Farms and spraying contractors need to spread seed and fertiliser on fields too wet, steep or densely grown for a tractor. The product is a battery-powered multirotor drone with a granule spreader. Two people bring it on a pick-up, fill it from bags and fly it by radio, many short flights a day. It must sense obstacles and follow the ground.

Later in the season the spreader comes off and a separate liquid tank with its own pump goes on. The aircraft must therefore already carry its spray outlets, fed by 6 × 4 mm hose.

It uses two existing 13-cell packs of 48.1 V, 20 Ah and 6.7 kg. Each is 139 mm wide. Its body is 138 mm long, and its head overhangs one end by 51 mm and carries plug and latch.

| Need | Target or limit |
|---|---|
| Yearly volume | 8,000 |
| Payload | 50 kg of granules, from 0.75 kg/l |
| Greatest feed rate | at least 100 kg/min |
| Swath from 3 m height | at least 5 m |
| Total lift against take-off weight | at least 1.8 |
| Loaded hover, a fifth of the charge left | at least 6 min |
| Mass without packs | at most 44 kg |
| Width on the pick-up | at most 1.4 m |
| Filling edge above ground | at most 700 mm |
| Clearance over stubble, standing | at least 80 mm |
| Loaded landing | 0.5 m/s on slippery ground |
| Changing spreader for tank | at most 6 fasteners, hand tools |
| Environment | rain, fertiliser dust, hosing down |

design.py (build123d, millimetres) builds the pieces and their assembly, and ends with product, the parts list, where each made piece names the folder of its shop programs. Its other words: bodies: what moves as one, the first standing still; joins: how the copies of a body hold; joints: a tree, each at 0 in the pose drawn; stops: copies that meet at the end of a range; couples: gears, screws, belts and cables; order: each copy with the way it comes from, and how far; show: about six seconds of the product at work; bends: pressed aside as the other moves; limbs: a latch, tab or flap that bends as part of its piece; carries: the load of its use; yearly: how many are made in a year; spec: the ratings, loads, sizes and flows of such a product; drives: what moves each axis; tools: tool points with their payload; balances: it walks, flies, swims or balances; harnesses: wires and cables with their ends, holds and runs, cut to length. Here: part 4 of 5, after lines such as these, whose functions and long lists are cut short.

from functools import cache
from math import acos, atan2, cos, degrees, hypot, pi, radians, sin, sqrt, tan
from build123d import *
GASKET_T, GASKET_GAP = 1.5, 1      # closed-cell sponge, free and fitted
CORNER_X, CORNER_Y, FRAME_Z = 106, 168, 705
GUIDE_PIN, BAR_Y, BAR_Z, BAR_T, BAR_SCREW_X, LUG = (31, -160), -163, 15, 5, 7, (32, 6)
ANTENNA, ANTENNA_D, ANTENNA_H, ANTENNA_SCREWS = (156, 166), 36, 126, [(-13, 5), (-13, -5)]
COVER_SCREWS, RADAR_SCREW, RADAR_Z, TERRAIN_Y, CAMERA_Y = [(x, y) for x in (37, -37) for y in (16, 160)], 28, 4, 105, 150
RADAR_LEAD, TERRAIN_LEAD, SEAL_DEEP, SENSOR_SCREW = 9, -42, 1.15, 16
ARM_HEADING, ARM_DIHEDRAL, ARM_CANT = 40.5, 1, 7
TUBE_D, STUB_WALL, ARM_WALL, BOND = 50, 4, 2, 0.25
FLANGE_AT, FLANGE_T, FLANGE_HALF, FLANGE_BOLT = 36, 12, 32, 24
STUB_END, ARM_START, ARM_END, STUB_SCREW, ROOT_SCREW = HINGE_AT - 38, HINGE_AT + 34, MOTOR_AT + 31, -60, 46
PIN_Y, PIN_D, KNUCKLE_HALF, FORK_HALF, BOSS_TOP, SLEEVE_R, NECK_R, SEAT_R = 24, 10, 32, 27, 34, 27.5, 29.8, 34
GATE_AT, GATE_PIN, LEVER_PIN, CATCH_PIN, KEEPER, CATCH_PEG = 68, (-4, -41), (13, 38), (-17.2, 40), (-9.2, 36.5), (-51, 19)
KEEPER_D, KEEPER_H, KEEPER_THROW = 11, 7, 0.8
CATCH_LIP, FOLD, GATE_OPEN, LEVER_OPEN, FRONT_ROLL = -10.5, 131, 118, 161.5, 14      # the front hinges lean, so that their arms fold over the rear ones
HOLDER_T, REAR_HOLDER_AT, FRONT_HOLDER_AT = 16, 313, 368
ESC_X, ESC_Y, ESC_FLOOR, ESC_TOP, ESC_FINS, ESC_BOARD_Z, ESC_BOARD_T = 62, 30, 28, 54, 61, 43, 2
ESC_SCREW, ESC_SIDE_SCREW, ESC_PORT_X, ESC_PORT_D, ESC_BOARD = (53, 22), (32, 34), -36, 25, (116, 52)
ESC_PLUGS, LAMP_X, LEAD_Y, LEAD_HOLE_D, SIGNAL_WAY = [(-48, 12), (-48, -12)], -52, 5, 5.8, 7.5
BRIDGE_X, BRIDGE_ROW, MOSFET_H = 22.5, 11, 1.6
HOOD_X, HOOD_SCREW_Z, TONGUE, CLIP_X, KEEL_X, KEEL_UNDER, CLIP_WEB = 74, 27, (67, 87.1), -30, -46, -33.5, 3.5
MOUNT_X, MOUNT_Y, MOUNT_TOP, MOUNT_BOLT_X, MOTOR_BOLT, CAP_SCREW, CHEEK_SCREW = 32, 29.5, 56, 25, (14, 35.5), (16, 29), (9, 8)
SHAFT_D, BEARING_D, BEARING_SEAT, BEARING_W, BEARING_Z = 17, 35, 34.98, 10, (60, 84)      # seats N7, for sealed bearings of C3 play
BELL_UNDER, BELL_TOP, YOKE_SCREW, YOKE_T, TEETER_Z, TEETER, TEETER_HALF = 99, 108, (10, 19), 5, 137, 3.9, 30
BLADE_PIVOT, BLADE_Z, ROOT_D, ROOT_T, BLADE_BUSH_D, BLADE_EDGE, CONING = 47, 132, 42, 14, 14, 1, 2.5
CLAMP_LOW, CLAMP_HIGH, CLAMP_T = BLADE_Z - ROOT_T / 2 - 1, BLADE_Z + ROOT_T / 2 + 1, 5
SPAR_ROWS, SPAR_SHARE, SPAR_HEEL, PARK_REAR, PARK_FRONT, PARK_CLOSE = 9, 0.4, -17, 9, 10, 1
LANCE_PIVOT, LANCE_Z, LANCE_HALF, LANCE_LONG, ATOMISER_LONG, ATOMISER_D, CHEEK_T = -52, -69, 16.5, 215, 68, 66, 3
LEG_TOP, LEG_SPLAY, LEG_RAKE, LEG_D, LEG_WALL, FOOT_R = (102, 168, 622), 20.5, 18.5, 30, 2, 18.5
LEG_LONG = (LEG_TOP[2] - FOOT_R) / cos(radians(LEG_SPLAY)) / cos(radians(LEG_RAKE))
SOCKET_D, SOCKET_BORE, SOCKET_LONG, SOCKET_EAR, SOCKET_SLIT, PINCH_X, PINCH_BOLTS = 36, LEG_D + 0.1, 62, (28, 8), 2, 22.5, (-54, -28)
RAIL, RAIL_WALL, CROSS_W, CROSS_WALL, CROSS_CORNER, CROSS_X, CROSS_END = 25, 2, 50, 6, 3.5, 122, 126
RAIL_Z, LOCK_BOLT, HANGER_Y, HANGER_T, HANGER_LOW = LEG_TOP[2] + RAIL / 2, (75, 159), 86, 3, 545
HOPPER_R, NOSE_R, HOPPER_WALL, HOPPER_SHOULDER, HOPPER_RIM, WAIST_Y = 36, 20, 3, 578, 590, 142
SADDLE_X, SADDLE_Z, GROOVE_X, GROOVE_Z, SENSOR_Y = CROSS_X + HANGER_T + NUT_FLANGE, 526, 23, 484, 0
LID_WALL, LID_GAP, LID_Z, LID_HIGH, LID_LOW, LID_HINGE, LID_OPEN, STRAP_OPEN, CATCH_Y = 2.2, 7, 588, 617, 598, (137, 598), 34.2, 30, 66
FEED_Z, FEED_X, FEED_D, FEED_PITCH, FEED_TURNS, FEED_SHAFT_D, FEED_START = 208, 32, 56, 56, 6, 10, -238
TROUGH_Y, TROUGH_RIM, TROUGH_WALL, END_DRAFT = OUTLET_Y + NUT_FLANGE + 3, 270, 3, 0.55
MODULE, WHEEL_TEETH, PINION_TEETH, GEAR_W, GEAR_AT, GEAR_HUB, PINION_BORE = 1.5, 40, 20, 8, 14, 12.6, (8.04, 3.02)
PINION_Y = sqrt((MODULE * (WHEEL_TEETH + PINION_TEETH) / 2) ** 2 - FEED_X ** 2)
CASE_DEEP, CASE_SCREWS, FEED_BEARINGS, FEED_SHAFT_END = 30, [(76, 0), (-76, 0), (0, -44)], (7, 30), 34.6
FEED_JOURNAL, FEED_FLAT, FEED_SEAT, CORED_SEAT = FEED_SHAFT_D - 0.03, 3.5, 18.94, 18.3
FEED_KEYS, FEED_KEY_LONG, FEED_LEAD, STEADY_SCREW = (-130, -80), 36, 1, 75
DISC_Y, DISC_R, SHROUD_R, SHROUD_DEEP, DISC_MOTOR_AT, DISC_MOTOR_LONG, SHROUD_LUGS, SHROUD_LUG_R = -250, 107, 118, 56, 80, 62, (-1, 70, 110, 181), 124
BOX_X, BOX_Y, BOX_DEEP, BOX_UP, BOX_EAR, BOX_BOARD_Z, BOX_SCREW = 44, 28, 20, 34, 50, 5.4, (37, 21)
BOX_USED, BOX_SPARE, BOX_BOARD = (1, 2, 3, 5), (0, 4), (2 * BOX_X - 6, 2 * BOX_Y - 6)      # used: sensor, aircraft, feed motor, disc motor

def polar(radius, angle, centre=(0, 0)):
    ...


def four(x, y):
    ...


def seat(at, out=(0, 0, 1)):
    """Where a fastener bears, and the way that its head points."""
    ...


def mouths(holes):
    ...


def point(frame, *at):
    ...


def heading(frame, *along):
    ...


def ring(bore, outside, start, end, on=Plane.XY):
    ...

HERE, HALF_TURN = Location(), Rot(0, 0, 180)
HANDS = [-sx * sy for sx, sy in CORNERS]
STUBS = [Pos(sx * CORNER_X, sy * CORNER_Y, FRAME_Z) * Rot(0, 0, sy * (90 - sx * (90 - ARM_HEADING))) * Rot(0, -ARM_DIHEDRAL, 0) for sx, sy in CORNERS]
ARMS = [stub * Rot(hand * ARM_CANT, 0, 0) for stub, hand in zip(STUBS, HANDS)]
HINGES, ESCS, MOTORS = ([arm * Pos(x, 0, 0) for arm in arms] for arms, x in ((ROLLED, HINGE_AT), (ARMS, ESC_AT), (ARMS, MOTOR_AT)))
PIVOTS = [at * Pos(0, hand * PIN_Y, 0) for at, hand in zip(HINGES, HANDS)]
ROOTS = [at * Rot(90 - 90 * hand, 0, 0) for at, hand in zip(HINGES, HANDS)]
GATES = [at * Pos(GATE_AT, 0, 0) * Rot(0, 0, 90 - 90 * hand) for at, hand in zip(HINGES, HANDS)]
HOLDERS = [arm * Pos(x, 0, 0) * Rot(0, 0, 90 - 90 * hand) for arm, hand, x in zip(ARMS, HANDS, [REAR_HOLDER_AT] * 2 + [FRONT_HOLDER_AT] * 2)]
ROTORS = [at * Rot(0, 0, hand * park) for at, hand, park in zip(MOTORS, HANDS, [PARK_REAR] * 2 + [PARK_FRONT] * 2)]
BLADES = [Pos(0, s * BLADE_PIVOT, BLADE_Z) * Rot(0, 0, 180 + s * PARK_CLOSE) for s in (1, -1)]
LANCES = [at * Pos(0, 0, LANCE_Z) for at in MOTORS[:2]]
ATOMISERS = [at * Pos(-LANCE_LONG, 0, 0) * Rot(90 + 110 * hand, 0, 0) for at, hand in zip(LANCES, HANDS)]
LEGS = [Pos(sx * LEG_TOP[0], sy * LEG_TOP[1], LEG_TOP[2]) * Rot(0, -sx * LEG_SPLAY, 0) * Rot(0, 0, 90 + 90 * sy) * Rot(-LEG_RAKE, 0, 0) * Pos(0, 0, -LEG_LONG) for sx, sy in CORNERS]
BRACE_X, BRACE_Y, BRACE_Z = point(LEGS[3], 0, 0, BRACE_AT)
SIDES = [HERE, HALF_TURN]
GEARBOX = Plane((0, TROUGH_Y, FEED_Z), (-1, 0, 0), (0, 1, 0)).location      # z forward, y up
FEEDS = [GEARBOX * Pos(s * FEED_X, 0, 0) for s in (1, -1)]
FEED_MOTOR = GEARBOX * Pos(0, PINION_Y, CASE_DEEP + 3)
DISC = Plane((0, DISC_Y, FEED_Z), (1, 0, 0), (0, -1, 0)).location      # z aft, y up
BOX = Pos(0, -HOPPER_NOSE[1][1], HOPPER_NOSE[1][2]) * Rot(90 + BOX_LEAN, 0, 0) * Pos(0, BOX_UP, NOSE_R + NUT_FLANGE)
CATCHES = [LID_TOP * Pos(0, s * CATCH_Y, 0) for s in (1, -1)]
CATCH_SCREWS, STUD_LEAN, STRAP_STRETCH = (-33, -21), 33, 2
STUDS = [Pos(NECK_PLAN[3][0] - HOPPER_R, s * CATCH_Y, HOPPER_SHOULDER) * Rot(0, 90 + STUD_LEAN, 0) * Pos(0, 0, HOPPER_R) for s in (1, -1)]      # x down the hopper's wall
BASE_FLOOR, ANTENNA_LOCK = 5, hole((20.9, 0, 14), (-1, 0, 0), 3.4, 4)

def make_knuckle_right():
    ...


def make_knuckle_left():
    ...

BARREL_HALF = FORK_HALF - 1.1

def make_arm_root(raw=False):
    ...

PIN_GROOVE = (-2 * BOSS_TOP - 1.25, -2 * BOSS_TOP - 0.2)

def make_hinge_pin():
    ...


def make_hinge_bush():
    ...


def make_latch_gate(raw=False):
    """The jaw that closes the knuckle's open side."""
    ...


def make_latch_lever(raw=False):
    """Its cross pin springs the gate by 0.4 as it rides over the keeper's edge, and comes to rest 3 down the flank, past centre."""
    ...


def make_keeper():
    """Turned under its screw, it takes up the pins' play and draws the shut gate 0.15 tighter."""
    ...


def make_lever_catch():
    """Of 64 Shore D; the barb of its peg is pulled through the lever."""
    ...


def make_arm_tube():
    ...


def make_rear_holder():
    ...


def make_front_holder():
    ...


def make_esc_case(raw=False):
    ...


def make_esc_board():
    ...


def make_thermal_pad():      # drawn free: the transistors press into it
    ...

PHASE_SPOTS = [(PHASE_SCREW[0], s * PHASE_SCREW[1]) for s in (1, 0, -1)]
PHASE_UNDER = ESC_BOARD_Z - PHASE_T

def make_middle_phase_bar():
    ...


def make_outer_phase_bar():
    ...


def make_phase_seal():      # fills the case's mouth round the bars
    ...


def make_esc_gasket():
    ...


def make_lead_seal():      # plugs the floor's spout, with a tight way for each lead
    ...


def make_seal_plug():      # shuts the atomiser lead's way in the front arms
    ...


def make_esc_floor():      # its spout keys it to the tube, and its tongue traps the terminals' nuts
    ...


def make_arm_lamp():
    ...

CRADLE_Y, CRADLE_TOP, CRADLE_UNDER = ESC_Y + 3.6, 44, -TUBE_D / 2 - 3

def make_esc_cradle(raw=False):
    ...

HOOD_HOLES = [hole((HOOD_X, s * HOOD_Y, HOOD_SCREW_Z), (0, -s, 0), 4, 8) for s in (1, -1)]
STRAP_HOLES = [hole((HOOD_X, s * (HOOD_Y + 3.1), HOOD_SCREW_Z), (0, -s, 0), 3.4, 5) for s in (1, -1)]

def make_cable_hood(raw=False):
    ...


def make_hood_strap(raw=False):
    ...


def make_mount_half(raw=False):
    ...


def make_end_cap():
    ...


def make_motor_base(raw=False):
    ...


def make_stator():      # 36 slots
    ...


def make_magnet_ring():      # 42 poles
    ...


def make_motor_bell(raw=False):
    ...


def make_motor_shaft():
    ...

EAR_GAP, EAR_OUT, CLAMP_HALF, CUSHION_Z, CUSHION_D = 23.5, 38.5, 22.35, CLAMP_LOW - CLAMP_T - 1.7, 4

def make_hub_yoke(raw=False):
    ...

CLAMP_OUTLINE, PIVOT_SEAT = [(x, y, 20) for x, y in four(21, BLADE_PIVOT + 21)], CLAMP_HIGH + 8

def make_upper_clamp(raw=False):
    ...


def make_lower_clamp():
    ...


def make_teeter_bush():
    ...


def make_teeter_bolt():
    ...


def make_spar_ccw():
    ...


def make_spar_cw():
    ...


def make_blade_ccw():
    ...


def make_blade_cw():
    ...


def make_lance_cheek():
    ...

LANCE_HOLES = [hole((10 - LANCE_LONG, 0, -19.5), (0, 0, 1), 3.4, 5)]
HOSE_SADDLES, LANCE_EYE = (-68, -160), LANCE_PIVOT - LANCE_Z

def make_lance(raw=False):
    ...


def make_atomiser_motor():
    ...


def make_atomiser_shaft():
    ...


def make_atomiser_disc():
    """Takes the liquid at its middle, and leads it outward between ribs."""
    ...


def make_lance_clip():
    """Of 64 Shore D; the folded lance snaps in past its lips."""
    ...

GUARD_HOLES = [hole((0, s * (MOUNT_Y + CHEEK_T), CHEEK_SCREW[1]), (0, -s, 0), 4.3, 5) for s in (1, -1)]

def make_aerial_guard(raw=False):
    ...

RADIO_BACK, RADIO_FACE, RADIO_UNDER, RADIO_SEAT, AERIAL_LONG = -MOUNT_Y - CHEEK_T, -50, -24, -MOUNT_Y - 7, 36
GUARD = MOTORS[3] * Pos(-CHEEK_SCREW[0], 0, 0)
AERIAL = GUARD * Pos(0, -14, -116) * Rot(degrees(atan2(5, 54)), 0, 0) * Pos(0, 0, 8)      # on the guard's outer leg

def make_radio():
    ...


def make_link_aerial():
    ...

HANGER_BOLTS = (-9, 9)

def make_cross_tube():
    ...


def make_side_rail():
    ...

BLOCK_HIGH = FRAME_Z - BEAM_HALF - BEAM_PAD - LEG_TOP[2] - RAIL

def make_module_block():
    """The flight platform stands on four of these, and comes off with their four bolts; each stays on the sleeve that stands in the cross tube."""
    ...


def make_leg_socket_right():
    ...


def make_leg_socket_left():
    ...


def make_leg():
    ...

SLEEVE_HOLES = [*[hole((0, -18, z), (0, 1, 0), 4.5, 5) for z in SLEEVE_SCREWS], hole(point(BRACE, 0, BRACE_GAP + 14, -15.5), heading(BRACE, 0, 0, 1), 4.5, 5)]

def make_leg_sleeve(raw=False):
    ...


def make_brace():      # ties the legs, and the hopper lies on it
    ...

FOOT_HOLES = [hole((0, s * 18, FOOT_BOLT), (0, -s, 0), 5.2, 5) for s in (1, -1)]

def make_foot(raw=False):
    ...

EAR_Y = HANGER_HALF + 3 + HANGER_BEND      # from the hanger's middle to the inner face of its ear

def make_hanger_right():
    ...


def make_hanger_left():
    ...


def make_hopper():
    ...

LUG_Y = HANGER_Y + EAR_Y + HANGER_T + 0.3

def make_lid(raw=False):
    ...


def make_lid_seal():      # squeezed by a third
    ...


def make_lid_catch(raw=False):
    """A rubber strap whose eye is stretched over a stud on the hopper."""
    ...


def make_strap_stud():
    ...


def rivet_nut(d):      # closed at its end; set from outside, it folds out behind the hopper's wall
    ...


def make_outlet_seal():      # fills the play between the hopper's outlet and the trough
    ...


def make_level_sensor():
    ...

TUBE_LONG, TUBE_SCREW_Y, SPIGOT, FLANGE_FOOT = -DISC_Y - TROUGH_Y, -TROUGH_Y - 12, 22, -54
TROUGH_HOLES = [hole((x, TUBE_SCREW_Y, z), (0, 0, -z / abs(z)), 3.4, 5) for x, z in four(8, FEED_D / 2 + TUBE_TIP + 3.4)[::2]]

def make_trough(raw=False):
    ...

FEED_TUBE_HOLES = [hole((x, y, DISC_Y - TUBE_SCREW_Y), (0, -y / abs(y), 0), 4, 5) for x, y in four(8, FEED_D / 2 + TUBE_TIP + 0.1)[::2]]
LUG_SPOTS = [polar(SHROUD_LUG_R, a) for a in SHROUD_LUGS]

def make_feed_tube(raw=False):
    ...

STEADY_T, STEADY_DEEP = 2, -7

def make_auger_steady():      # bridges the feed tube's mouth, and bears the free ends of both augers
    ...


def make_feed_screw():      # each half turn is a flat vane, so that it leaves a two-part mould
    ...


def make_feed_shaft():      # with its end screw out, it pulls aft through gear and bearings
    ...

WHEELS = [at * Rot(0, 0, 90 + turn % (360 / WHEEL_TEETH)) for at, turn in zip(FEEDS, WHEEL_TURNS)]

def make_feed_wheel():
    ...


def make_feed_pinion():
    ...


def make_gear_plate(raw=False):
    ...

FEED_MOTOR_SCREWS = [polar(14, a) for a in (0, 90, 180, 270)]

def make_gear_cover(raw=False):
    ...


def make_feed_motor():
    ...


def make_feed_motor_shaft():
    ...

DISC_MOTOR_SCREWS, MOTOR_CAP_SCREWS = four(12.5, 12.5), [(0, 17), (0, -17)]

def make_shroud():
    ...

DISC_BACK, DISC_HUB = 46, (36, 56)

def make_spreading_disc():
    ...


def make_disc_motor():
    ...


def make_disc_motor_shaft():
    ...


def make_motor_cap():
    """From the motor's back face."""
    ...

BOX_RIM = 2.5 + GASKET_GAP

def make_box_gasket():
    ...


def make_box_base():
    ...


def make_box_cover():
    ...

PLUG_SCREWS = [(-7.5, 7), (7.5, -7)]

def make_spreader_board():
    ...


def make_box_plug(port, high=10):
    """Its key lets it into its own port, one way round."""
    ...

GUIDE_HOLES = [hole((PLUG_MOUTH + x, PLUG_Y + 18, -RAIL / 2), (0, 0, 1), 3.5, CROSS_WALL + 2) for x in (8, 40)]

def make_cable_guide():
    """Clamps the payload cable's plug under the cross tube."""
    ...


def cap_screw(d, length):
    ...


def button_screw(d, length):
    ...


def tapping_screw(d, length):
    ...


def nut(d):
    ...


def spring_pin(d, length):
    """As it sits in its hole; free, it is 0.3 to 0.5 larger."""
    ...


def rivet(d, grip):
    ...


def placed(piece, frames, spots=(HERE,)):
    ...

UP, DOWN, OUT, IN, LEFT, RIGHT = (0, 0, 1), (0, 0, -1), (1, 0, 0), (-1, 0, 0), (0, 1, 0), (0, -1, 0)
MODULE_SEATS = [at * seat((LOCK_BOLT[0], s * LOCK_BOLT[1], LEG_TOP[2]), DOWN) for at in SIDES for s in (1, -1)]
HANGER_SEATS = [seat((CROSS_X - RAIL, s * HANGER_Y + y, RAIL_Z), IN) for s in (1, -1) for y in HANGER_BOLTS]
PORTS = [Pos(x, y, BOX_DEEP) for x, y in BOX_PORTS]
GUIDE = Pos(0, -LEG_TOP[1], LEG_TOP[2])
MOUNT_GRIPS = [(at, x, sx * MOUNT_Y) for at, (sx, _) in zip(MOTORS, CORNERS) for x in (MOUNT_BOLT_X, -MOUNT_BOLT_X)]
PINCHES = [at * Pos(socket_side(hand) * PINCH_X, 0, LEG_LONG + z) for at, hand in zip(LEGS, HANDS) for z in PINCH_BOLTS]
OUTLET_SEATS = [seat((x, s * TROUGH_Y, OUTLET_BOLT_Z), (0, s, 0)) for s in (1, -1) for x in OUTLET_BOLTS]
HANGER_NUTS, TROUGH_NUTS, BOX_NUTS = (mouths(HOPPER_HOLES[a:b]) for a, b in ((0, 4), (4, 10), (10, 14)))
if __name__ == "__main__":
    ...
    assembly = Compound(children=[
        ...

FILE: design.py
        *placed(cap_screw(6, 22), STUBS, [seat((FLANGE_AT + FLANGE_T, y, z), OUT) for y, z in four(FLANGE_BOLT, FLANGE_BOLT)]),  # Flange bolt, thread lock
        *placed(make_knuckle_right(), HINGES[::2]),  # Knuckle right
        *placed(make_knuckle_left(), HINGES[1::2]),  # Knuckle left
        *placed(button_screw(4, 8), HINGES, [seat((STUB_SCREW, s * 28.5, 0), (0, s, 0)) for s in (1, -1)]),  # Knuckle screw, thread lock

        *placed(make_keeper(), GATES, [Pos(0, *KEEPER)]),  # Eccentric keeper
        *placed(button_screw(5, 14), GATES, [Pos(0, KEEPER[0], KEEPER[1] + KEEPER_H)]),  # Keeper screw, thread lock
        *placed(make_hinge_pin(), PIVOTS, [Pos(0, 0, BOSS_TOP)]),  # Hinge pin
        *placed(ring(8, 16, 0, 1), PIVOTS, [Pos(0, 0, BOSS_TOP + PIN_GROOVE[0] + 0.02)]),  # Hinge clip
        *placed(make_latch_gate(), GATES),  # Latch gate
        *placed(spring_pin(5, 24), GATES, [seat((-12, *GATE_PIN), OUT)]),  # Gate pin
        *placed(make_latch_lever(), GATES),  # Latch lever
        *placed(spring_pin(5, 24), GATES, [seat((-12, *LEVER_PIN), OUT)]),  # Lever pin
        *placed(spring_pin(5, 24), GATES, [seat((-12, *CATCH_PIN), OUT)]),  # Latch pin
        *placed(make_lever_catch(), GATES),  # Lever catch
        *placed(make_arm_root(), ROOTS),  # Arm root
        *placed(make_hinge_bush(), PIVOTS, [seat((0, 0, s * BARREL_HALF), (0, 0, s)) for s in (1, -1)]),  # Hinge bush
        *placed(make_arm_tube(), ARMS),  # Arm tube
        *placed(button_screw(4, 6), ROOTS, [seat((ROOT_SCREW, NECK_R, 0), LEFT)]),  # Root screw, thread lock
        *placed(make_rear_holder(), HOLDERS[:2]),  # Rear blade holder
        *placed(make_front_holder(), HOLDERS[2:]),  # Front blade holder

        *placed(make_esc_case(), ESCS),  # ESC case
        *placed(make_thermal_pad(), ESCS),  # Thermal pad
        *placed(make_esc_board(), ESCS, [Pos(0, 0, ESC_BOARD_Z)]),  # ESC board
        *placed(make_middle_phase_bar(), ESCS, [Pos(0, 0, PHASE_UNDER)]),  # Middle phase bar
        *placed(make_outer_phase_bar(), ESCS, [Pos(0, BRIDGE_ROW, PHASE_UNDER), Pos(0, -BRIDGE_ROW, ESC_BOARD_Z) * Rot(180, 0, 0)]),  # Outer phase bar
        *placed(make_phase_seal(), ESCS),  # Phase seal
        *placed(button_screw(5, 12), ESCS, [Pos(*at, ESC_BOARD_Z) for at in PHASE_SPOTS]),  # Phase screw
        *placed(nut(5), ESCS, [Pos(*at, PHASE_UNDER - 1) * Rot(180, 0, 0) for at in PHASE_SPOTS]),  # Phase nut
        *placed(make_esc_gasket(), ESCS, [Pos(0, 0, ESC_FLOOR)]),  # ESC gasket
        *placed(make_lead_seal(), ESCS, [Pos(ESC_PORT_X, 0, 0)]),  # Lead seal
        *placed(make_seal_plug(), ESCS[2:], [Pos(ESC_PORT_X + SIGNAL_WAY, 0, ESC_FLOOR)]),  # Seal plug
        *placed(make_esc_floor(), ESCS),  # ESC floor
        *placed(cap_screw(3, 25), ESCS, [seat((x, y, TUBE_D / 2), DOWN) for x, y in four(*ESC_SCREW)]),  # ESC screw, thread lock
        *placed(make_arm_lamp(), ESCS),  # Lamp lens
        *placed(make_esc_cradle(), ESCS),  # ESC cradle
        *placed(button_screw(4, 8), ESCS, [seat((x, y, ESC_SIDE_SCREW[1]), (0, y, 0)) for x, y in four(ESC_SIDE_SCREW[0], CRADLE_Y - 0.08)]),  # Cradle screw, thread lock
        *placed(ring(4, 5, -8, 0), ESCS, [Pos(KEEL_X, 0, KEEL_UNDER + 8)]),  # Keel insert
        *placed(ring(4, 5, -8, 0), ESCS[:2], [Pos(CLIP_X, 0, KEEL_UNDER + 8)]),  # Clip insert
        *placed(button_screw(4, 10), ESCS[:2], [seat((CLIP_X, 0, KEEL_UNDER - CLIP_WEB), DOWN)]),  # Clip screw, thread lock
        *placed(button_screw(4, 10), ESCS, [seat((KEEL_X, 0, -TUBE_D / 2 - 10), DOWN)]),  # Keel screw, thread lock
        *placed(make_cable_hood(), ESCS),  # Cable hood
        *placed(make_hood_strap(), ESCS),  # Hood strap
        *placed(ring(3, 4, -4, 0), ESCS, mouths(HOOD_HOLES)),  # Hood insert
        *placed(button_screw(3, 8), ESCS, mouths(STRAP_HOLES)),  # Hood screw

        *placed(make_mount_half(), MOTORS, SIDES),  # Motor mount half
        *placed(cap_screw(5, 70), [at * seat((x, -y, 0), (0, -y, 0)) for at, x, y in MOUNT_GRIPS]),  # Mount bolt
        *placed(nut(5), [at * seat((x, y, 0), (0, y, 0)) for at, x, y in MOUNT_GRIPS]),  # Mount nut
        *placed(make_end_cap(), MOTORS),  # End cap
        *placed(button_screw(4, 8), MOTORS, [seat((MOUNT_X + 2.5, s * CAP_SCREW[0], CAP_SCREW[1]), OUT) for s in (1, -1)]),  # End cap screw
        *placed(make_motor_base(), MOTORS),  # Motor base
        *placed(cap_screw(6, 18), MOTORS, [seat((x, y, MOUNT_TOP - 6.08), DOWN) for x, y in four(*MOTOR_BOLT)]),  # Motor bolt, thread lock
        *placed(make_stator(), MOTORS),  # Motor stator
        *placed(ring(22.8, BEARING_D, 0, BEARING_W), MOTORS, [Pos(0, 0, z) for z in BEARING_Z]),  # Motor bearing outer ring
        *placed(ring(SHAFT_D, 22.8, 0, BEARING_W), MOTORS, [Pos(0, 0, z) for z in BEARING_Z]),  # Motor bearing inner ring
        *placed(ring(SHAFT_D + 0.2, 22, BEARING_Z[0] + BEARING_W, BEARING_Z[1]), ROTORS),  # Bearing spacer
        *placed(make_magnet_ring(), ROTORS),  # Motor rotor
        *placed(make_motor_bell(), ROTORS),  # Motor bell
        *placed(make_motor_shaft(), ROTORS),  # Motor shaft
        *placed(ring(8.4, 22, -2, 0), ROTORS, [Pos(0, 0, BEARING_Z[0])]),  # Shaft washer
        *placed(cap_screw(8, 16), ROTORS, [seat((0, 0, BEARING_Z[0] - 2), DOWN)]),  # Shaft screw, thread lock
        *placed(make_hub_yoke(), ROTORS),  # Hub yoke
        *placed(button_screw(5, 12), ROTORS, [Pos(x, y, BELL_TOP + YOKE_T) for x, y in four(*YOKE_SCREW)]),  # Yoke screw, thread lock
        *placed(make_teeter_bolt(), ROTORS, [seat((TEETER_HALF, 0, TEETER_Z), OUT)]),  # Teeter bolt
        *placed(ring(6.4, 12, 0, 1.6), ROTORS, [seat((-TEETER_HALF, 0, TEETER_Z), IN)]),  # Teeter washer
        *placed(nut(6), ROTORS, [seat((-TEETER_HALF - 1.6, 0, TEETER_Z), IN)]),  # Teeter nut
        *placed(make_teeter_bush(), ROTORS, [seat((s * CLAMP_HALF, 0, TEETER_Z), (s, 0, 0)) for s in (1, -1)]),  # Teeter bush
        *placed(Torus(12.5 + CUSHION_D / 2, CUSHION_D / 2), ROTORS, [Pos(0, 0, CUSHION_Z)]),  # Hub cushion
        *placed(make_upper_clamp(), ROTORS),  # Upper hub clamp
        *placed(make_lower_clamp(), ROTORS, [Pos(0, 0, CLAMP_LOW - CLAMP_T)]),  # Lower hub clamp
        *placed(button_screw(8, 40), ROTORS, [Pos(0, s * BLADE_PIVOT, PIVOT_SEAT) for s in (1, -1)]),  # Pivot bolt
        *placed(nut(8), ROTORS, [seat((0, s * BLADE_PIVOT, CLAMP_LOW - CLAMP_T), DOWN) for s in (1, -1)]),  # Pivot nut
        *placed(ring(8.2, BLADE_BUSH_D, CLAMP_LOW - BLADE_Z, CLAMP_HIGH - BLADE_Z), ROTORS, BLADES),  # Pivot bush
        *placed(ring(BLADE_BUSH_D + 0.2, 40, 0, 1), ROTORS, [at * Pos(0, 0, ROOT_T / 2) for at in BLADES]),  # Friction washer
        *placed(ring(BLADE_BUSH_D + 0.2, 40, -1, 0), ROTORS, [at * Pos(0, 0, -ROOT_T / 2) for at in BLADES]),  # Wave washer
        *placed(make_blade_ccw(), ROTORS[::2], BLADES),  # Propeller blade CCW
        *placed(make_blade_cw(), ROTORS[1::2], BLADES),  # Propeller blade CW
        *placed(make_spar_ccw(), ROTORS[::2], BLADES),  # Blade spar CCW
        *placed(make_spar_cw(), ROTORS[1::2], BLADES),  # Blade spar CW

        *placed(make_lance_cheek(), MOTORS[:2], SIDES),  # Lance cheek
        *placed(button_screw(4, 8), MOTORS[:2], [side * seat((s * CHEEK_SCREW[0], MOUNT_Y + CHEEK_T, CHEEK_SCREW[1]), LEFT) for side in SIDES for s in (1, -1)]),  # Cheek screw, thread lock
        *placed(make_lance(), LANCES),  # Lance
        *placed(ring(6.4, 24, 0, 1), LANCES, [seat((0, s * LANCE_HALF, LANCE_EYE), (0, s, 0)) for s in (1, -1)]),  # Lance washer
        *placed(cap_screw(6, 50), LANCES, [seat((0, -LANCE_HALF - 4, LANCE_EYE), RIGHT)]),  # Lance bolt
        *placed(nut(6), LANCES, [seat((0, LANCE_HALF + 4, LANCE_EYE), LEFT)]),  # Lance nut
        *placed(make_atomiser_motor(), ATOMISERS),  # Atomiser motor
        *placed(cap_screw(3, 8), LANCES, [seat(LANCE_HOLES[0]["at"], DOWN)]),  # Atomiser screw, thread lock
        *placed(make_atomiser_shaft(), ATOMISERS),  # Atomiser shaft
        *placed(make_atomiser_disc(), ATOMISERS, [Pos(-ATOMISER_LONG, 0, 0) * Rot(0, -90, 0)]),  # Atomiser disc
        *placed(button_screw(2.5, 6), ATOMISERS, [seat((-ATOMISER_LONG - 13, 0, 0), IN)]),  # Atomiser hub screw, thread lock
        *placed(make_lance_clip(), ESCS[:2], [Pos(CLIP_X, 0, 0)]),  # Lance clip
        GUARD * make_aerial_guard(),  # Aerial guard-1
        GUARD * mouths(GUARD_HOLES)[0] * button_screw(4, 8),  # Guard screw, thread lock-1
        AERIAL * make_link_aerial(),  # Link aerial-1
        MOTORS[3] * make_radio(),  # Command radio-1
        *placed(button_screw(4, 12), MOTORS[3:], [seat((s * CHEEK_SCREW[0], RADIO_SEAT, CHEEK_SCREW[1]), RIGHT) for s in (1, -1)]),  # Radio screw, thread lock

        *placed(make_cross_tube(), SIDES, [Pos(0, -LEG_TOP[1], RAIL_Z)]),  # Cross tube
        *placed(make_side_rail(), SIDES, [Pos(CROSS_X - RAIL / 2, 0, RAIL_Z)]),  # Side rail
        *placed(make_module_block(), SIDES, [Pos(LOCK_BOLT[0], s * LOCK_BOLT[1], LEG_TOP[2] + RAIL) for s in (1, -1)]),  # Module block
        *placed(ring(6.4, 10, -RAIL - BLOCK_HIGH, -CROSS_WALL), MODULE_SEATS),  # Module sleeve
        *placed(cap_screw(6, 55), MODULE_SEATS),  # Module bolt, thread lock
        *placed(make_leg_socket_right(), LEGS[::2], [Pos(0, 0, LEG_LONG)]),  # Leg socket right
        *placed(make_leg_socket_left(), LEGS[1::2], [Pos(0, 0, LEG_LONG)]),  # Leg socket left
        *placed(make_leg(), LEGS),  # Landing leg
        *placed(cap_screw(5, 16), PINCHES, [seat((0, -SOCKET_EAR[1], 0), RIGHT)]),  # Leg bolt, thread lock
        *placed(button_screw(5, 45), LEGS, mouths(FOOT_HOLES)[1:]),  # Foot bolt
        *placed(nut(5), LEGS, mouths(FOOT_HOLES)[:1]),  # Foot nut
        *placed(make_leg_sleeve(), LEGS),  # Leg sleeve
        *placed(tapping_screw(4.2, 9.5), LEGS, mouths(SLEEVE_HOLES)),  # Sleeve screw
        *placed(make_brace(), SIDES, [Pos(BRACE_X, 0, BRACE_Z) * Rot(0, -LEG_SPLAY, 0)]),  # Leg brace
        *placed(make_foot(), LEGS),  # Foot
        *placed(make_hanger_right(), SIDES, [Pos(CROSS_X, HANGER_Y, 0)]),  # Hanger right
        *placed(make_hanger_left(), SIDES, [Pos(CROSS_X, -HANGER_Y, 0)]),  # Hanger left
        *placed(ring(5.3, 8, RAIL_WALL - RAIL, 0), SIDES, HANGER_SEATS),  # Hanger sleeve
        *placed(button_screw(5, 35), SIDES, HANGER_SEATS),  # Hanger bolt
        *placed(nut(5), SIDES, [seat((CROSS_X + HANGER_T, s * HANGER_Y + y, RAIL_Z), OUT) for s in (1, -1) for y in HANGER_BOLTS]),  # Hanger nut
        GUIDE * make_cable_guide(),  # Cable guide-1
        *placed(tapping_screw(4.2, 9.5), [GUIDE], [seat((*h["at"][:2], -3), DOWN) for h in GUIDE_HOLES]),  # Guide screw

        HERE * make_hopper(),  # Hopper-1
        *placed(button_screw(6, 20), SIDES, [seat((CROSS_X, s * HANGER_Y, HANGER_LOW), IN) for s in (1, -1)]),  # Hopper bolt
        *placed(rivet_nut(6), HANGER_NUTS),  # Hanger rivet nut
        *placed(make_lid_seal(), SIDES),  # Lid seal
        *placed(make_lid(), SIDES),  # Hopper lid
        *placed(button_screw(5, 16), SIDES, [seat((LID_HINGE[0], s * (LUG_Y + 4.9), LID_HINGE[1]), (0, s, 0)) for s in (1, -1)]),  # Lid bolt
        *placed(nut(5), SIDES, [seat((LID_HINGE[0], s * (HANGER_Y + EAR_Y), LID_HINGE[1]), (0, -s, 0)) for s in (1, -1)]),  # Lid nut
        *placed(make_lid_catch(), SIDES, CATCHES),  # Lid catch
        *placed(rivet(3, 4 + LID_WALL), SIDES, [at * Pos(x, 0, 4) for at in CATCHES for x in CATCH_SCREWS]),  # Catch rivet
        *placed(make_strap_stud(), SIDES, STUDS),  # Strap stud
        *placed(nut(5), SIDES, [at * seat((0, 0, -HOPPER_WALL - 0.3), DOWN) for at in STUDS]),  # Stud nut
        Pos(0, SENSOR_Y, GROOVE_Z) * make_level_sensor(),  # Level sensor-1
        seat((0, SENSOR_Y, GROOVE_Z - HOPPER_WALL), DOWN) * nut(12),  # Sensor nut-1
        BOX * make_box_base(),  # Junction box base-1
        BOX * Pos(0, 0, BOX_BOARD_Z) * make_spreader_board(),  # Spreader board-1
        *placed(tapping_screw(2.2, 6.5), [BOX], [Pos(x, y, BOX_BOARD_Z + 1.6) for x, y in four(*BOX_SCREW)]),  # Board screw
        BOX * make_box_cover(),  # Junction box cover-1
        BOX * Pos(0, 0, BOX_RIM - GASKET_GAP) * make_box_gasket(),  # Box gasket-1
        *placed(button_screw(5, 20), [BOX], [Pos(s * BOX_EAR, 0, BOX_RIM + 2.5) for s in (1, -1)]),  # Box bolt
        *placed(rivet_nut(5), BOX_NUTS),  # Box rivet nut
        BOX * PORTS[BOX_USED[0]] * make_box_plug(BOX_USED[0]),  # Sensor plug-1
        BOX * PORTS[BOX_USED[1]] * make_box_plug(BOX_USED[1]),  # Aircraft plug-1
        BOX * PORTS[BOX_USED[2]] * make_box_plug(BOX_USED[2]),  # Feed plug-1
        BOX * PORTS[BOX_USED[3]] * make_box_plug(BOX_USED[3]),  # Disc plug-1
        *placed(make_box_plug(BOX_SPARE[0], 5), [BOX], [PORTS[k] for k in BOX_SPARE]),  # Blanking cap
        *placed(tapping_screw(2.2, 6.5), [BOX], [at * Pos(x, y, 2) for at in PORTS for x, y in PLUG_SCREWS]),  # Plug screw

        Pos(0, 0, FEED_Z) * make_trough(),  # Trough-1
        *placed(button_screw(5, 16), OUTLET_SEATS),  # Trough bolt
        *placed(rivet_nut(5), TROUGH_NUTS),  # Trough rivet nut
        HERE * make_outlet_seal(),  # Outlet seal-1
        GEARBOX * make_gear_plate(),  # Gear plate-1
        GEARBOX * make_gear_cover(),  # Gear cover-1
        *placed(button_screw(5, 20), [GEARBOX], [Pos(x, y, 7) for x, y in CASE_SCREWS]),  # Gearbox bolt
        *placed(nut(5), [GEARBOX], [seat((x, y, (FLANGE_FOOT - y) * tan(radians(END_DRAFT)) - TROUGH_WALL), DOWN) for x, y in CASE_SCREWS]),  # Gearbox nut
        *placed(ring(FEED_JOURNAL, 17.3, 2, 6), FEEDS),  # Shaft seal
        *placed(ring(12.9, 19, 0, 5), FEEDS, [Pos(0, 0, z) for z in FEED_BEARINGS]),  # Auger bearing outer ring
        *placed(ring(FEED_SHAFT_D, 12.9, 0, 5), FEEDS, [Pos(0, 0, z) for z in FEED_BEARINGS]),  # Auger bearing inner ring
        *placed(make_feed_shaft(), WHEELS),  # Auger shaft
        *placed(make_feed_screw(), WHEELS),  # Auger
        *placed(make_feed_wheel(), WHEELS),  # Auger gear
        *placed(ring(4.3, 12, 0, 1), WHEELS, [Pos(0, 0, FEED_BEARINGS[1] + 5)]),  # Auger washer
        *placed(button_screw(4, 10), WHEELS, [Pos(0, 0, FEED_BEARINGS[1] + 6)]),  # Auger screw, thread lock
        FEED_MOTOR * make_feed_motor(),  # Feed motor-1
        FEED_MOTOR * make_feed_motor_shaft(),  # Feed motor shaft-1
        *placed(cap_screw(3, 8), [FEED_MOTOR], [seat((x, y, -3), DOWN) for x, y in FEED_MOTOR_SCREWS]),  # Feed motor screw, thread lock
        GEARBOX * Pos(0, PINION_Y, GEAR_AT - 1) * make_feed_pinion(),  # Feed pinion-1
        DISC * make_feed_tube(),  # Feed tube-1
        *placed(ring(3, 4, -4, 0), [DISC], mouths(FEED_TUBE_HOLES)),  # Feed tube insert
        *placed(button_screw(3, 8), [Pos(0, 0, FEED_Z)], mouths(TROUGH_HOLES)),  # Feed tube screw
        *placed(ring(3, 4, -4, 0), [DISC], [Pos(s * STEADY_SCREW, 0, 0) for s in (1, -1)]),  # Steady insert
        DISC * make_auger_steady(),  # Auger steady-1
        *placed(button_screw(3, 6), [DISC], [Pos(s * STEADY_SCREW, 0, STEADY_T) for s in (1, -1)]),  # Steady screw
        *placed(ring(4, 5, -8, 0), [DISC], [Pos(x, y, 0) for x, y in LUG_SPOTS]),  # Shroud insert
        DISC * make_shroud(),  # Disc shroud-1
        *placed(cap_screw(4, 12), [DISC], [Pos(x, y, 4) for x, y in LUG_SPOTS]),  # Shroud screw
        DISC * Pos(0, 0, DISC_MOTOR_AT) * make_disc_motor(),  # Disc motor-1
        DISC * Pos(0, 0, DISC_MOTOR_AT) * make_disc_motor_shaft(),  # Disc motor shaft-1
        *placed(button_screw(4, 10), [DISC], [seat((x, y, DISC_MOTOR_AT - 3), DOWN) for x, y in DISC_MOTOR_SCREWS]),  # Disc motor screw, thread lock
        DISC * make_spreading_disc(),  # Spreading disc-1
        DISC * seat((0, 0, DISC_HUB[0]), DOWN) * ring(4.3, 12, 0, 1),  # Disc washer-1
        DISC * seat((0, 0, DISC_HUB[0] - 1), DOWN) * button_screw(4, 10),  # Disc screw, thread lock-1
        DISC * Pos(0, 0, DISC_MOTOR_AT + DISC_MOTOR_LONG) * make_motor_cap(),  # Motor cap-1
        *placed(cap_screw(3, 8), [DISC], [Pos(*at, DISC_MOTOR_AT + DISC_MOTOR_LONG + 2.5) for at in MOTOR_CAP_SCREWS]),  # Motor cap screw
    ])


# ---------------------------------------------------------------- product
BLACK, NYLON_BLACK, RED = "#202124 paint", "#232427 plastic", "#c4222c paint"
MADE = {
    ("aluminium A380", BLACK): ["Tail beam", "Nose beam", "Knuckle right", "Knuckle left", "Arm root", "Latch gate", "ESC case", "Motor mount half", "Motor base", "Motor bell",
                                "Hub yoke", "Upper hub clamp", "Computer case"],
    ("aluminium A380", RED): ["Latch lever"],
    ("aluminium 6061-T6", BLACK): ["Side beam", "Stub flange", "Stub tube", "Arm tube", "Cross tube", "Side rail", "Leg socket right", "Leg socket left", "Landing leg", "Leg brace"],
    ("aluminium 5052-H32", BLACK): ["Lower hub clamp", "Hanger right", "Hanger left"],
    ("aluminium 6061-T6", "aluminium"): ["Dowel sleeve"],
    ("PA6-GF30", NYLON_BLACK): ["Handle", "Antenna base", "Nose tray", "Tray lid", "ESC cradle", "Cable hood", "Hood strap", "Lance cheek", "Lance", "Aerial guard", "Module block", "Leg sleeve", "Cable guide",
                                "Junction box base", "Junction box cover", "Trough", "Gear plate", "Gear cover", "Auger", "Auger gear", "Feed tube", "Disc shroud", "Spreading disc", "Motor cap", "Atomiser disc"],
    ("PA6-GF30 V0", NYLON_BLACK): ["Battery dock", "ESC floor"],
    ("acetal (POM)", NYLON_BLACK): ["Auger steady"],
    ("PA6-GF30", "#8f9aa8 plastic"): ["Propeller blade CCW", "Propeller blade CW", "Blade spar CCW", "Blade spar CW"],
    ("ASA", "#d22630 plastic"): ["Nose cover"],
    ("PC", "#9c1f2a plastic"): ["End cap"],
    ("PC", "#cfd6d8 plastic"): ["Lamp lens"],
    ("HDPE", "#ecebe8 plastic"): ["Hopper"],
    ("PP", "#2b2e33 plastic"): ["Hopper lid"],
    ("TPU", "#c4222c plastic"): ["Lever catch"],      # catch and clip give way by their material as they snap on and off
    ("TPU", NYLON_BLACK): ["Lance clip"],
    ("rubber EPDM", "black rubber"): ["Arm grommet", "Foot", "Lid catch", "Phase seal", "Lead seal", "Outlet seal"],
    ("foam", "black rubber"): ["Rear blade holder", "Front blade holder", "Lid seal", "Tray gasket", "ESC gasket", "Box gasket"],      # firm EVA for the holders, closed-cell EPDM sponge for the seals
    ("copper", "copper"): ["Busbar"],      # tinned
    ("copper", "tin"): ["Middle phase bar", "Outer phase bar"],
    ("stainless steel 304", "stainless steel"): ["Hinge pin", "Auger shaft", "Strike plate"],
    ("alloy steel 42CrMo4", "blackened steel"): ["Motor shaft"],
    ("sintered steel", "steel"): ["Feed pinion"],
    ("FR4", "green plastic"): ["Flight board", "ESC board", "Spreader board"]}      # lacquered, each in a gasketed housing
STANDARD = {
    "ISO4762 M3x8": ["Antenna screw", "Atomiser screw", "Feed motor screw", "Motor cap screw"], "ISO4762 M3x25": ["ESC screw"], "ISO4762 M4x12": ["Shroud screw"],
    "ISO4762 M5x16": ["Leg bolt"], "ISO4762 M5x70": ["Mount bolt"], "ISO4762 M6x12": ["Handle screw"], "ISO4762 M6x18": ["Motor bolt"], "ISO4762 M6x22": ["Flange bolt"],
    "ISO4762 M6x50": ["Lance bolt"], "ISO4762 M6x55": ["Module bolt"], "ISO4762 M8x16": ["Shaft screw"],
    "ISO7380 M2.5x6": ["Atomiser hub screw"], "ISO7380 M3x6": ["Strike screw", "Steady screw"], "ISO7380 M3x8": ["Antenna lock screw", "Hood screw", "Feed tube screw"], "ISO7380 M4x6": ["Root screw"],
    "ISO7380 M4x8": ["Dock screw", "Tray tab screw", "Cradle screw", "End cap screw", "Knuckle screw", "Cheek screw", "Guard screw"],
    "ISO7380 M4x10": ["Radar screw", "Sensor screw", "Disc motor screw", "Disc screw", "Auger screw", "Keel screw", "Clip screw"], "ISO7380 M4x12": ["Radio screw"],
    "ISO7380 M5x8": ["Terminal screw"], "ISO7380 M5x10": ["Busbar screw"], "ISO7380 M5x12": ["Yoke screw", "Phase screw"], "ISO7380 M5x14": ["Keeper screw"],
    "ISO7380 M5x16": ["Lid bolt", "Trough bolt"], "ISO7380 M5x20": ["Gearbox bolt", "Box bolt"],
    "ISO7380 M5x35": ["Hanger bolt", "Tray bolt"], "ISO7380 M5x45": ["Foot bolt"], "ISO7380 M6x20": ["Hopper bolt"], "ISO7380 M6x45": ["Frame bolt"], "ISO7380 M8x40": ["Pivot bolt"],
    "TAPPING 2.2x6.5": ["Board screw", "Plug screw"], "TAPPING 2.9x13": ["Computer screw", "Cover screw"], "TAPPING 4.2x9.5": ["Sleeve screw", "Guide screw"],
    "ISO7040 M5": ["Mount nut", "Foot nut", "Hanger nut", "Lid nut", "Stud nut", "Gearbox nut", "Tray nut", "Phase nut"], "ISO7040 M6": ["Lance nut", "Teeter nut", "Frame nut"],
    "ISO7040 M8": ["Pivot nut"], "ISO4035 M12x1": ["Sensor nut"], "ISO7089 M6": ["Teeter washer"], "DIN6799 8": ["Hinge clip"], "ORING 25x4": ["Hub cushion"], "ORING 12x1.5": ["Sensor seal"],
    "RIVET 3x6.2": ["Catch rivet"], "INSERT M3x4": ["Hood insert", "Feed tube insert", "Steady insert"], "INSERT M4x8": ["Shroud insert", "Keel insert", "Clip insert"],
    "BEARING 6003": ["Motor bearing outer ring", "Motor bearing inner ring"], "BEARING 6800": ["Auger bearing outer ring", "Auger bearing inner ring"]}
LOCKED = ["Flange bolt", "Module bolt", "Leg bolt", "Handle screw", "Strike screw", "Knuckle screw", "Root screw", "Keeper screw", "ESC screw", "Cradle screw", "Clip screw", "Keel screw", "Motor bolt",
          "Shaft screw", "Yoke screw", "Cheek screw", "Guard screw", "Radio screw", "Atomiser screw", "Atomiser hub screw", "Feed motor screw", "Auger screw", "Disc motor screw", "Disc screw"]
BOX_PLUGS = ["Sensor plug", "Aircraft plug", "Feed plug", "Disc plug"]
PITCH = {2.5: 0.45, 3: 0.5, 4: 0.7, 5: 0.8, 6: 1, 12: 1}


def full_name(name):
    return f"{name}, thread lock" if name in LOCKED else name


def threads(d, spots, along, depth, male=False):
    return [{"male": male, "d": d, "pitch": PITCH[d], "from": list(at), "to": list(Vector(at) + Vector(along) * depth)} for at in spots]


def unit(name, grams, material="PA6-GF30", finish=NYLON_BLACK, **more):
    return {"bought": name, "grams": grams, "material": material, "finish": finish, **more}


LIFT_MOTOR = "frameless outrunner BLDC motor 136x27, 36N42P, 78 rpm/V, 48 V 4 kW, 16.5 N m rated, sensorless"
ATOMISER = "atomiser BLDC motor 48 V 60 W 16000 rpm with driver, Hall sensors and liquid inlet"
FEED_DRIVE = "geared BLDC motor 42 mm 48 V 200 W, 1500 rpm at 5:1, with driver and Hall encoder"
DISC_DRIVE = "sealed geared BLDC motor 48 mm 48 V 150 W, 750 rpm at 5:1, with driver and Hall encoder"
UNITS = {
    "Motor stator": unit(LIFT_MOTOR, 950, "copper", "copper"), "Motor rotor": unit(LIFT_MOTOR, 480, "mild steel S235", BLACK),
    "Atomiser motor": unit(ATOMISER, 170, "aluminium 6061-T6", BLACK, threads=[t for a in (70, -70) for t in threads(3, [(10, *polar(16.4, a))], (0, *polar(-1, a)), 8)]),
    "Atomiser shaft": unit(ATOMISER, 4.5, "stainless steel 304", "steel", threads=threads(2.5, [(-ATOMISER_LONG - 11, 0, 0)], OUT, 6)),
    "Feed motor": unit(FEED_DRIVE, 585, "aluminium 6061-T6", BLACK, threads=threads(3, [(*at, 0) for at in FEED_MOTOR_SCREWS], UP, 8)),
    "Feed motor shaft": unit(FEED_DRIVE, 13, "stainless steel 304", "steel"),
    "Disc motor": unit(DISC_DRIVE, 390, "aluminium 6061-T6", BLACK, threads=threads(4, [(*at, 0) for at in DISC_MOTOR_SCREWS], UP, 9) + threads(3, [(*at, DISC_MOTOR_LONG) for at in MOTOR_CAP_SCREWS], DOWN, 8)),
    "Disc motor shaft": unit(DISC_DRIVE, 21, "stainless steel 304", "steel", threads=threads(4, [(0, 0, DISC_HUB[0] - DISC_MOTOR_AT + 0.3)], UP, 11.7)),
    "Battery socket": unit("blade socket for a 13S 48.1 V 20 Ah flight pack, 300 A, with CAN lead", 130, threads=threads(5, [(x, BAR_Y, z) for x, z in four(BAR_SCREW_X, BAR_Z)], RIGHT, 6)),

    "RTK antenna": unit("helical multi-band GNSS antenna with lead", 55, threads=threads(3, [(ANTENNA_D / 2, *ANTENNA_LOCK["at"][1:])], IN, 7)),
    "Front radar": unit("77 GHz obstacle radar 12 V 5 W, CAN", 190, threads=threads(4, [(s * RADAR_SCREW, 0, 0) for s in (1, -1)], LEFT, 9)),
    "Terrain radar": unit("24 GHz terrain radar 12 V 2 W, CAN", 90, threads=threads(4, [(s * SENSOR_SCREW, 0, 0) for s in (1, -1)], DOWN, 9)),
    "Camera": unit("pilot camera with video link 12 V 3 W", 50, threads=threads(4, [(s * SENSOR_SCREW, 0, 0) for s in (1, -1)], DOWN, 9)),
    "Level sensor": unit("granule level sensor 12 V, M12", 85, threads=threads(12, [(0, 0, 0)], DOWN, 14, True)),
    "Command radio": unit("sealed 2.4 GHz command and telemetry radio, 18 to 60 V 5 W, CAN, with lead", 60, "aluminium A380", BLACK), "Link aerial": unit("self-adhesive 2.4 GHz dipole with coax lead", 2, "PC"),
    "Guide pin": unit("locating pin 9x16, hardened, with M5x17 stud and locking patch", 10, "stainless steel 420", "steel", threads=threads(5, [(0, 0, 0)], DOWN, 17, True)),
    "Payload socket": unit("M12 power cable socket, push-pull, 4 pins, 16 A", 16), "Payload grommet": unit("cable grommet 5.6x10x4", 0.6, "rubber EPDM", "black rubber"),
    "Payload plug": unit("M12 power cable plug, push-pull, 4 pins, 16 A", 22), "Seal plug": unit("cavity plug 3.6", 0.1, "PA6"),
    "Hose coupling": unit("snap-in elbow quick coupling for 6 mm hose, with shut-off valve", 4, "acetal (POM)"),
    **{name: unit(f"sealed flange plug, 4 pins, key {key}", 5) for name, key in zip(BOX_PLUGS, "ABCD")}, "Blanking cap": unit("blanking cap for a flange socket, key A", 2),
    "Thermal pad": unit("soft thermal gap pad 0.8 mm, 6 W/mK", 4, "silicone", "grey rubber"),
    "Hinge bush": unit("flanged bronze-backed PTFE bush 10x12x13", 4.5, "phosphor bronze", "bronze"), "Cable bush": unit("nylon cable bush 12.6x14x22", 0.8, "PA6"),
    "Bearing spacer": unit("ground spacer sleeve 17x22x14", 16, "stainless steel 304", "steel"),
    "Pivot bush": unit("spacer sleeve 8x14x16", 12, "stainless steel 304", "steel"), "Module sleeve": unit("spacer sleeve 6.4x10x39", 4.9, "aluminium 6061-T6", "aluminium"),
    "Friction washer": unit("PTFE thrust washer 14x40x1", 2, "PTFE"), "Lance washer": unit("nylon friction washer 6.4x24x1", 0.5, "PA6"),
    "Shaft washer": unit("large washer 8.4x22x2", 5, "stainless steel 304", "steel"),
    **dict.fromkeys(("Disc washer", "Auger washer"), unit("large washer DIN 9021 4.3x12x1", 1, "stainless steel 304", "steel")),
    **dict.fromkeys(("Gate pin", "Lever pin", "Latch pin"), unit("coiled pin ISO 8748 5x24, hardened", 3, "stainless steel 420", "steel")),
    "Teeter bolt": unit("shoulder screw ISO 7379 8x60 M6, hardened and ground", 31, "stainless steel 420", "steel", threads=threads(6, [(0, 0, -2 * TEETER_HALF)], DOWN, 11, True)),
    "Teeter bush": unit("flanged bronze-backed PTFE bush 8x10x7.5", 2.5, "phosphor bronze", "bronze"),
    "Eccentric keeper": unit("hardened eccentric spacer 5x11x7, throw 0.8", 3, "stainless steel 420", "steel"),
    "Wave washer": unit("wave washer 14x40x0.4, 2 high when free, 150 N at 1", 3.5, "stainless steel 301", "steel"),      # drawn flat at its fitted height
    "Hanger sleeve": unit("spacer sleeve 5.3x8x23", 1.8, "aluminium 6061-T6", "aluminium"),
    "Strap stud": unit("keeper stud M5 for a rubber draw latch", 4, "stainless steel 304", "steel", threads=threads(5, [(0, 0, 0)], DOWN, 10, True)),
    **{f"{name} rivet nut": unit(f"closed-end folding rivet nut M{d} for plastics", d - 1, "stainless steel 304", "steel", set=True, threads=threads(d, [(0, 0, -HOPPER_WALL - 1)], DOWN, 12.5))
       for name, d in (("Hanger", 6), ("Trough", 5), ("Box", 5))},
    "Payload fuse": unit("terminal-mount holder with mini blade fuse 58 V 10 A, M5 tab and lead", 5), "Flight fuse": unit("terminal-mount holder with mini blade fuse 58 V 3 A, M5 tab and lead", 5),
    "Shaft seal": unit("shaft lip seal 10x17x4", 1, "rubber NBR", "black rubber")}
PIECES = {**{name: {"folder": name.lower().replace(" ", "_"), "material": material, "finish": finish} for (material, finish), names in MADE.items() for name in names},
          **{full_name(name): {"bought": size, "finish": {"ORING": "black rubber", "INSERT": "brass", "BEARING": "steel"}.get(size.split()[0], "stainless steel")}
             for size, names in STANDARD.items() for name in names}, **UNITS}


def of(k, *names):
    """The copies that belong to arm, leg or side k; a name may come with the number that each has."""
    counted = [name if isinstance(name, tuple) else (name, 1) for name in names]
    return [f"{full_name(name)}-{k * each + i + 1}" for name, each in counted for i in range(each)]


def one(k, name):
    return f"{full_name(name)}-{k + 1}"


def handed(k, name):
    return f"{name} {'right' if HANDS[k] > 0 else 'left'}-{k // 2 + 1}"


def blade_of(k, i, name="Propeller blade"):
    return f"{name} {'CCW' if HANDS[k] > 0 else 'CW'}-{k // 2 * 2 + i + 1}"


def holder_of(k):
    return f"{'Rear' if k < 2 else 'Front'} blade holder-{k % 2 + 1}"


def put(copies, frame=HERE, way=UP, travel=40):
    return {"put": [copies] if isinstance(copies, str) else copies, "from": heading(frame, *way), "travel": travel}


def lead_in(copies, frame, *moves):
    return {"put": copies, "path": [heading(frame, *move) for move in moves]}


def hinge(name, on, frame, at, axis, span=None, **more):
    return {"name": name, "type": "hinge", "on": on, "moves": name, "at": point(frame, *at), "axis": heading(frame, *axis), **({"range": span} if span else {}), **more}


def stop(joint, at, *between):
    return {"joint": joint, "at": at, "between": list(between)}


def screws_from_both_sides(copies, signs, frame, way, travel=25):
    return [put([c for c, s in zip(copies, signs) if s == side], frame, Vector(way) * side, travel) for side in (1, -1)]


RIVET_NUTS = of(0, ("Hanger rivet nut", 4), ("Trough rivet nut", 6), ("Box rivet nut", 4))
BODIES, JOINS, JOINTS, STOPS, DRIVES = {"frame": ["Tail beam-1"]}, [], [], [], []
LIMBS = [{"name": f"strap {k + 1}", "of": one(k, "Lid catch"), "box": [[-30, -12, -70], [9, 12, -6]], "at": point(at, 3, 0, -6), "axis": heading(at, *RIGHT), "range": [0, STRAP_OPEN]}
         for k, at in enumerate(side * catch for side in SIDES for catch in CATCHES)]
BLADE_OPEN, BLADE_IN, BLADE_OUT = 90 + PARK_CLOSE, -4.6, (190.6, 201.1)      # a blade swings until it meets its fellow or the hub
PUT_DOWN = (FRAME_Z - HOLDER_T / 2) / 2 - 0.5      # a blade holder grips its arm, and is pulled off and laid on the ground by hand
SPREAD = {f"blade {k + 1}{side}": BLADE_OPEN for k in range(4) for side in "ab"}
for k, hand in enumerate(HANDS):
    n, knuckle_k = k + 1, handed(k, "Knuckle")
    arm, gate, lever, rotor, teeter, rest = (f"{name} {n}" for name in ("arm", "gate", "lever", "rotor", "teeter", "holder"))
    off = {f"{rest}.slide": 200, f"{rest}.turn": 90 + ARM_DIHEDRAL}
    BODIES[arm] = of(k, "Arm root", ("Hinge bush", 2), "Arm tube", "Root screw", "ESC case", "Thermal pad", "ESC board", "ESC floor", ("ESC screw", 4), "Lamp lens", "ESC cradle", ("Cradle screw", 4),
                     "Cable hood", "Hood strap", ("Hood insert", 2), ("Hood screw", 2), ("Motor mount half", 2), ("Mount nut", 2), "End cap", ("End cap screw", 2), "Motor base",
                     ("Motor bolt", 4), "Motor stator", ("Motor bearing outer ring", 2), ("Mount bolt", 2), "Middle phase bar", ("Outer phase bar", 2), "Phase seal", ("Phase screw", 3), ("Phase nut", 3),
                     "ESC gasket", "Lead seal", "Keel insert", "Keel screw") + of(k - 2, "Seal plug") * (k > 1)
    BODIES[gate], BODIES[lever], BODIES[rest] = of(k, "Latch gate"), of(k, "Latch lever", "Lever pin", "Latch pin", "Lever catch"), [holder_of(k)]
    BODIES[rotor] = of(k, "Motor bell", "Motor rotor", "Motor shaft", ("Motor bearing inner ring", 2), "Bearing spacer", "Shaft washer", "Shaft screw", "Hub yoke", ("Yoke screw", 4), "Hub cushion",
                       "Teeter bolt", "Teeter washer", "Teeter nut")
    BODIES[teeter] = of(k, "Upper hub clamp", "Lower hub clamp", ("Teeter bush", 2), ("Pivot bolt", 2), ("Pivot nut", 2), ("Pivot bush", 2), ("Friction washer", 2), ("Wave washer", 2))
    # The pressed pins are coiled springs, and the thermal pad and the gaskets are self-adhesive
    JOINS += [[one(k, "Stub flange"), one(k, "Stub tube"), "weld"], [one(k, "Stub tube"), knuckle_k, "glue"], [one(k, "Gate pin"), knuckle_k, "press"],
              *[[one(k, a), one(k, b), how] for a, b, how in (("Arm grommet", "Stub tube", "press"), ("Arm tube", "Arm root", "glue"), ("Lever pin", "Latch lever", "press"), ("Latch pin", "Latch lever", "press"),
                ("Lever catch", "Latch lever", "snap"), ("Lamp lens", "ESC case", "glue"), ("Thermal pad", "ESC case", "glue"), ("Motor stator", "Motor base", "glue"), ("Motor rotor", "Motor bell", "glue"),
                ("Motor shaft", "Motor bell", "press"), ("Lead seal", "ESC floor", "press"), ("Keel insert", "ESC cradle", "press"), ("ESC gasket", "ESC floor", "glue"), ("Foot", "Landing leg", "press"))],
              [one(k, "Landing leg"), handed(k, "Leg socket"), "clamp"], *[[bar, one(k, "ESC board"), "solder"] for bar in of(k, "Middle phase bar", ("Outer phase bar", 2))],
              *[[bush, one(k, "Upper hub clamp"), "press"] for bush in of(k, ("Teeter bush", 2))],
              *[[insert, one(k, "Cable hood"), "press"] for insert in of(k, ("Hood insert", 2))],
              *[[bush, one(k, "Arm root"), "press"] for bush in of(k, ("Hinge bush", 2))], *[[race, one(k, "Motor base"), "press"] for race in of(k, ("Motor bearing outer ring", 2))]]
    JOINTS += [hinge(gate, "frame", GATES[k], (0, *GATE_PIN), IN, [0, GATE_OPEN], after={lever: LEVER_OPEN}, holds_by=of(k, "Latch pin", "Eccentric keeper")),
               hinge(lever, gate, GATES[k], (0, *LEVER_PIN), IN, [0, LEVER_OPEN], holds_by=[one(k, "Lever catch"), knuckle_k]),
               hinge(arm, "frame", PIVOTS[k], (0, 0, 0), (0, 0, hand), [0, FOLD], after={lever: LEVER_OPEN, gate: GATE_OPEN, **off}, holds_by=of(k, "Latch gate", "Arm root")),
               {"name": rest, "type": "turn-slide", "on": "frame", "moves": rest, "at": point(STUBS[k], (REAR_HOLDER_AT, FRONT_HOLDER_AT)[k > 1] - PUT_DOWN, 0, -PUT_DOWN), "loose": True, "after": {f"{rest}.slide": 200},
                "axis": heading(HOLDERS[k], 0, 1 if k < 2 else -1, 0), "about": heading(STUBS[k], *LEFT), "range": {"slide": [0, 200], "turn": [0, 90 + ARM_DIHEDRAL]}},
               hinge(rotor, arm, ROTORS[k], (0, 0, BELL_TOP), (0, 0, hand), after=off),
               hinge(teeter, rotor, ROTORS[k], (0, 0, TEETER_Z), OUT, [-TEETER, TEETER], after=off, holds_by=of(k, "Hub cushion", "Lower hub clamp"))]
    STOPS += [stop(arm, a, one(k, "Arm root"), knuckle_k) for a in (0, FOLD)] + [stop(gate, GATE_OPEN, one(k, "Latch gate"), knuckle_k)]
    STOPS += [stop(gate, 0, *of(k, "Latch gate", "Arm root")), stop(lever, LEVER_OPEN, *of(k, "Latch lever", "Latch gate")), *[stop(teeter, s * TEETER, *of(k, "Lower hub clamp", "Hub yoke")) for s in (1, -1)]]
    DRIVES += [{"joint": rotor, "by": of(k, "Motor stator", "Motor rotor"), "rated": 16.5, "peak": 33, "speed": 2600 * 6, "brake": False}]
    for i, side in enumerate("ab"):
        BODIES[f"blade {n}{side}"] = [blade_of(k, i), blade_of(k, i, "Blade spar")]
        JOINS += [[*BODIES[f"blade {n}{side}"], "overmould"]]
        JOINTS += [hinge(f"blade {n}{side}", teeter, ROTORS[k] * BLADES[i], (0, 0, 0), (0, 0, 2 * i - 1), [BLADE_IN, BLADE_OUT[(i + k) % 2]], holds_by=[f"Friction washer-{2 * k + i + 1}", blade_of(k, i)])]
BODIES["arm 4"] += of(0, "Aerial guard", "Guard screw", "Link aerial", "Command radio", ("Radio screw", 2))
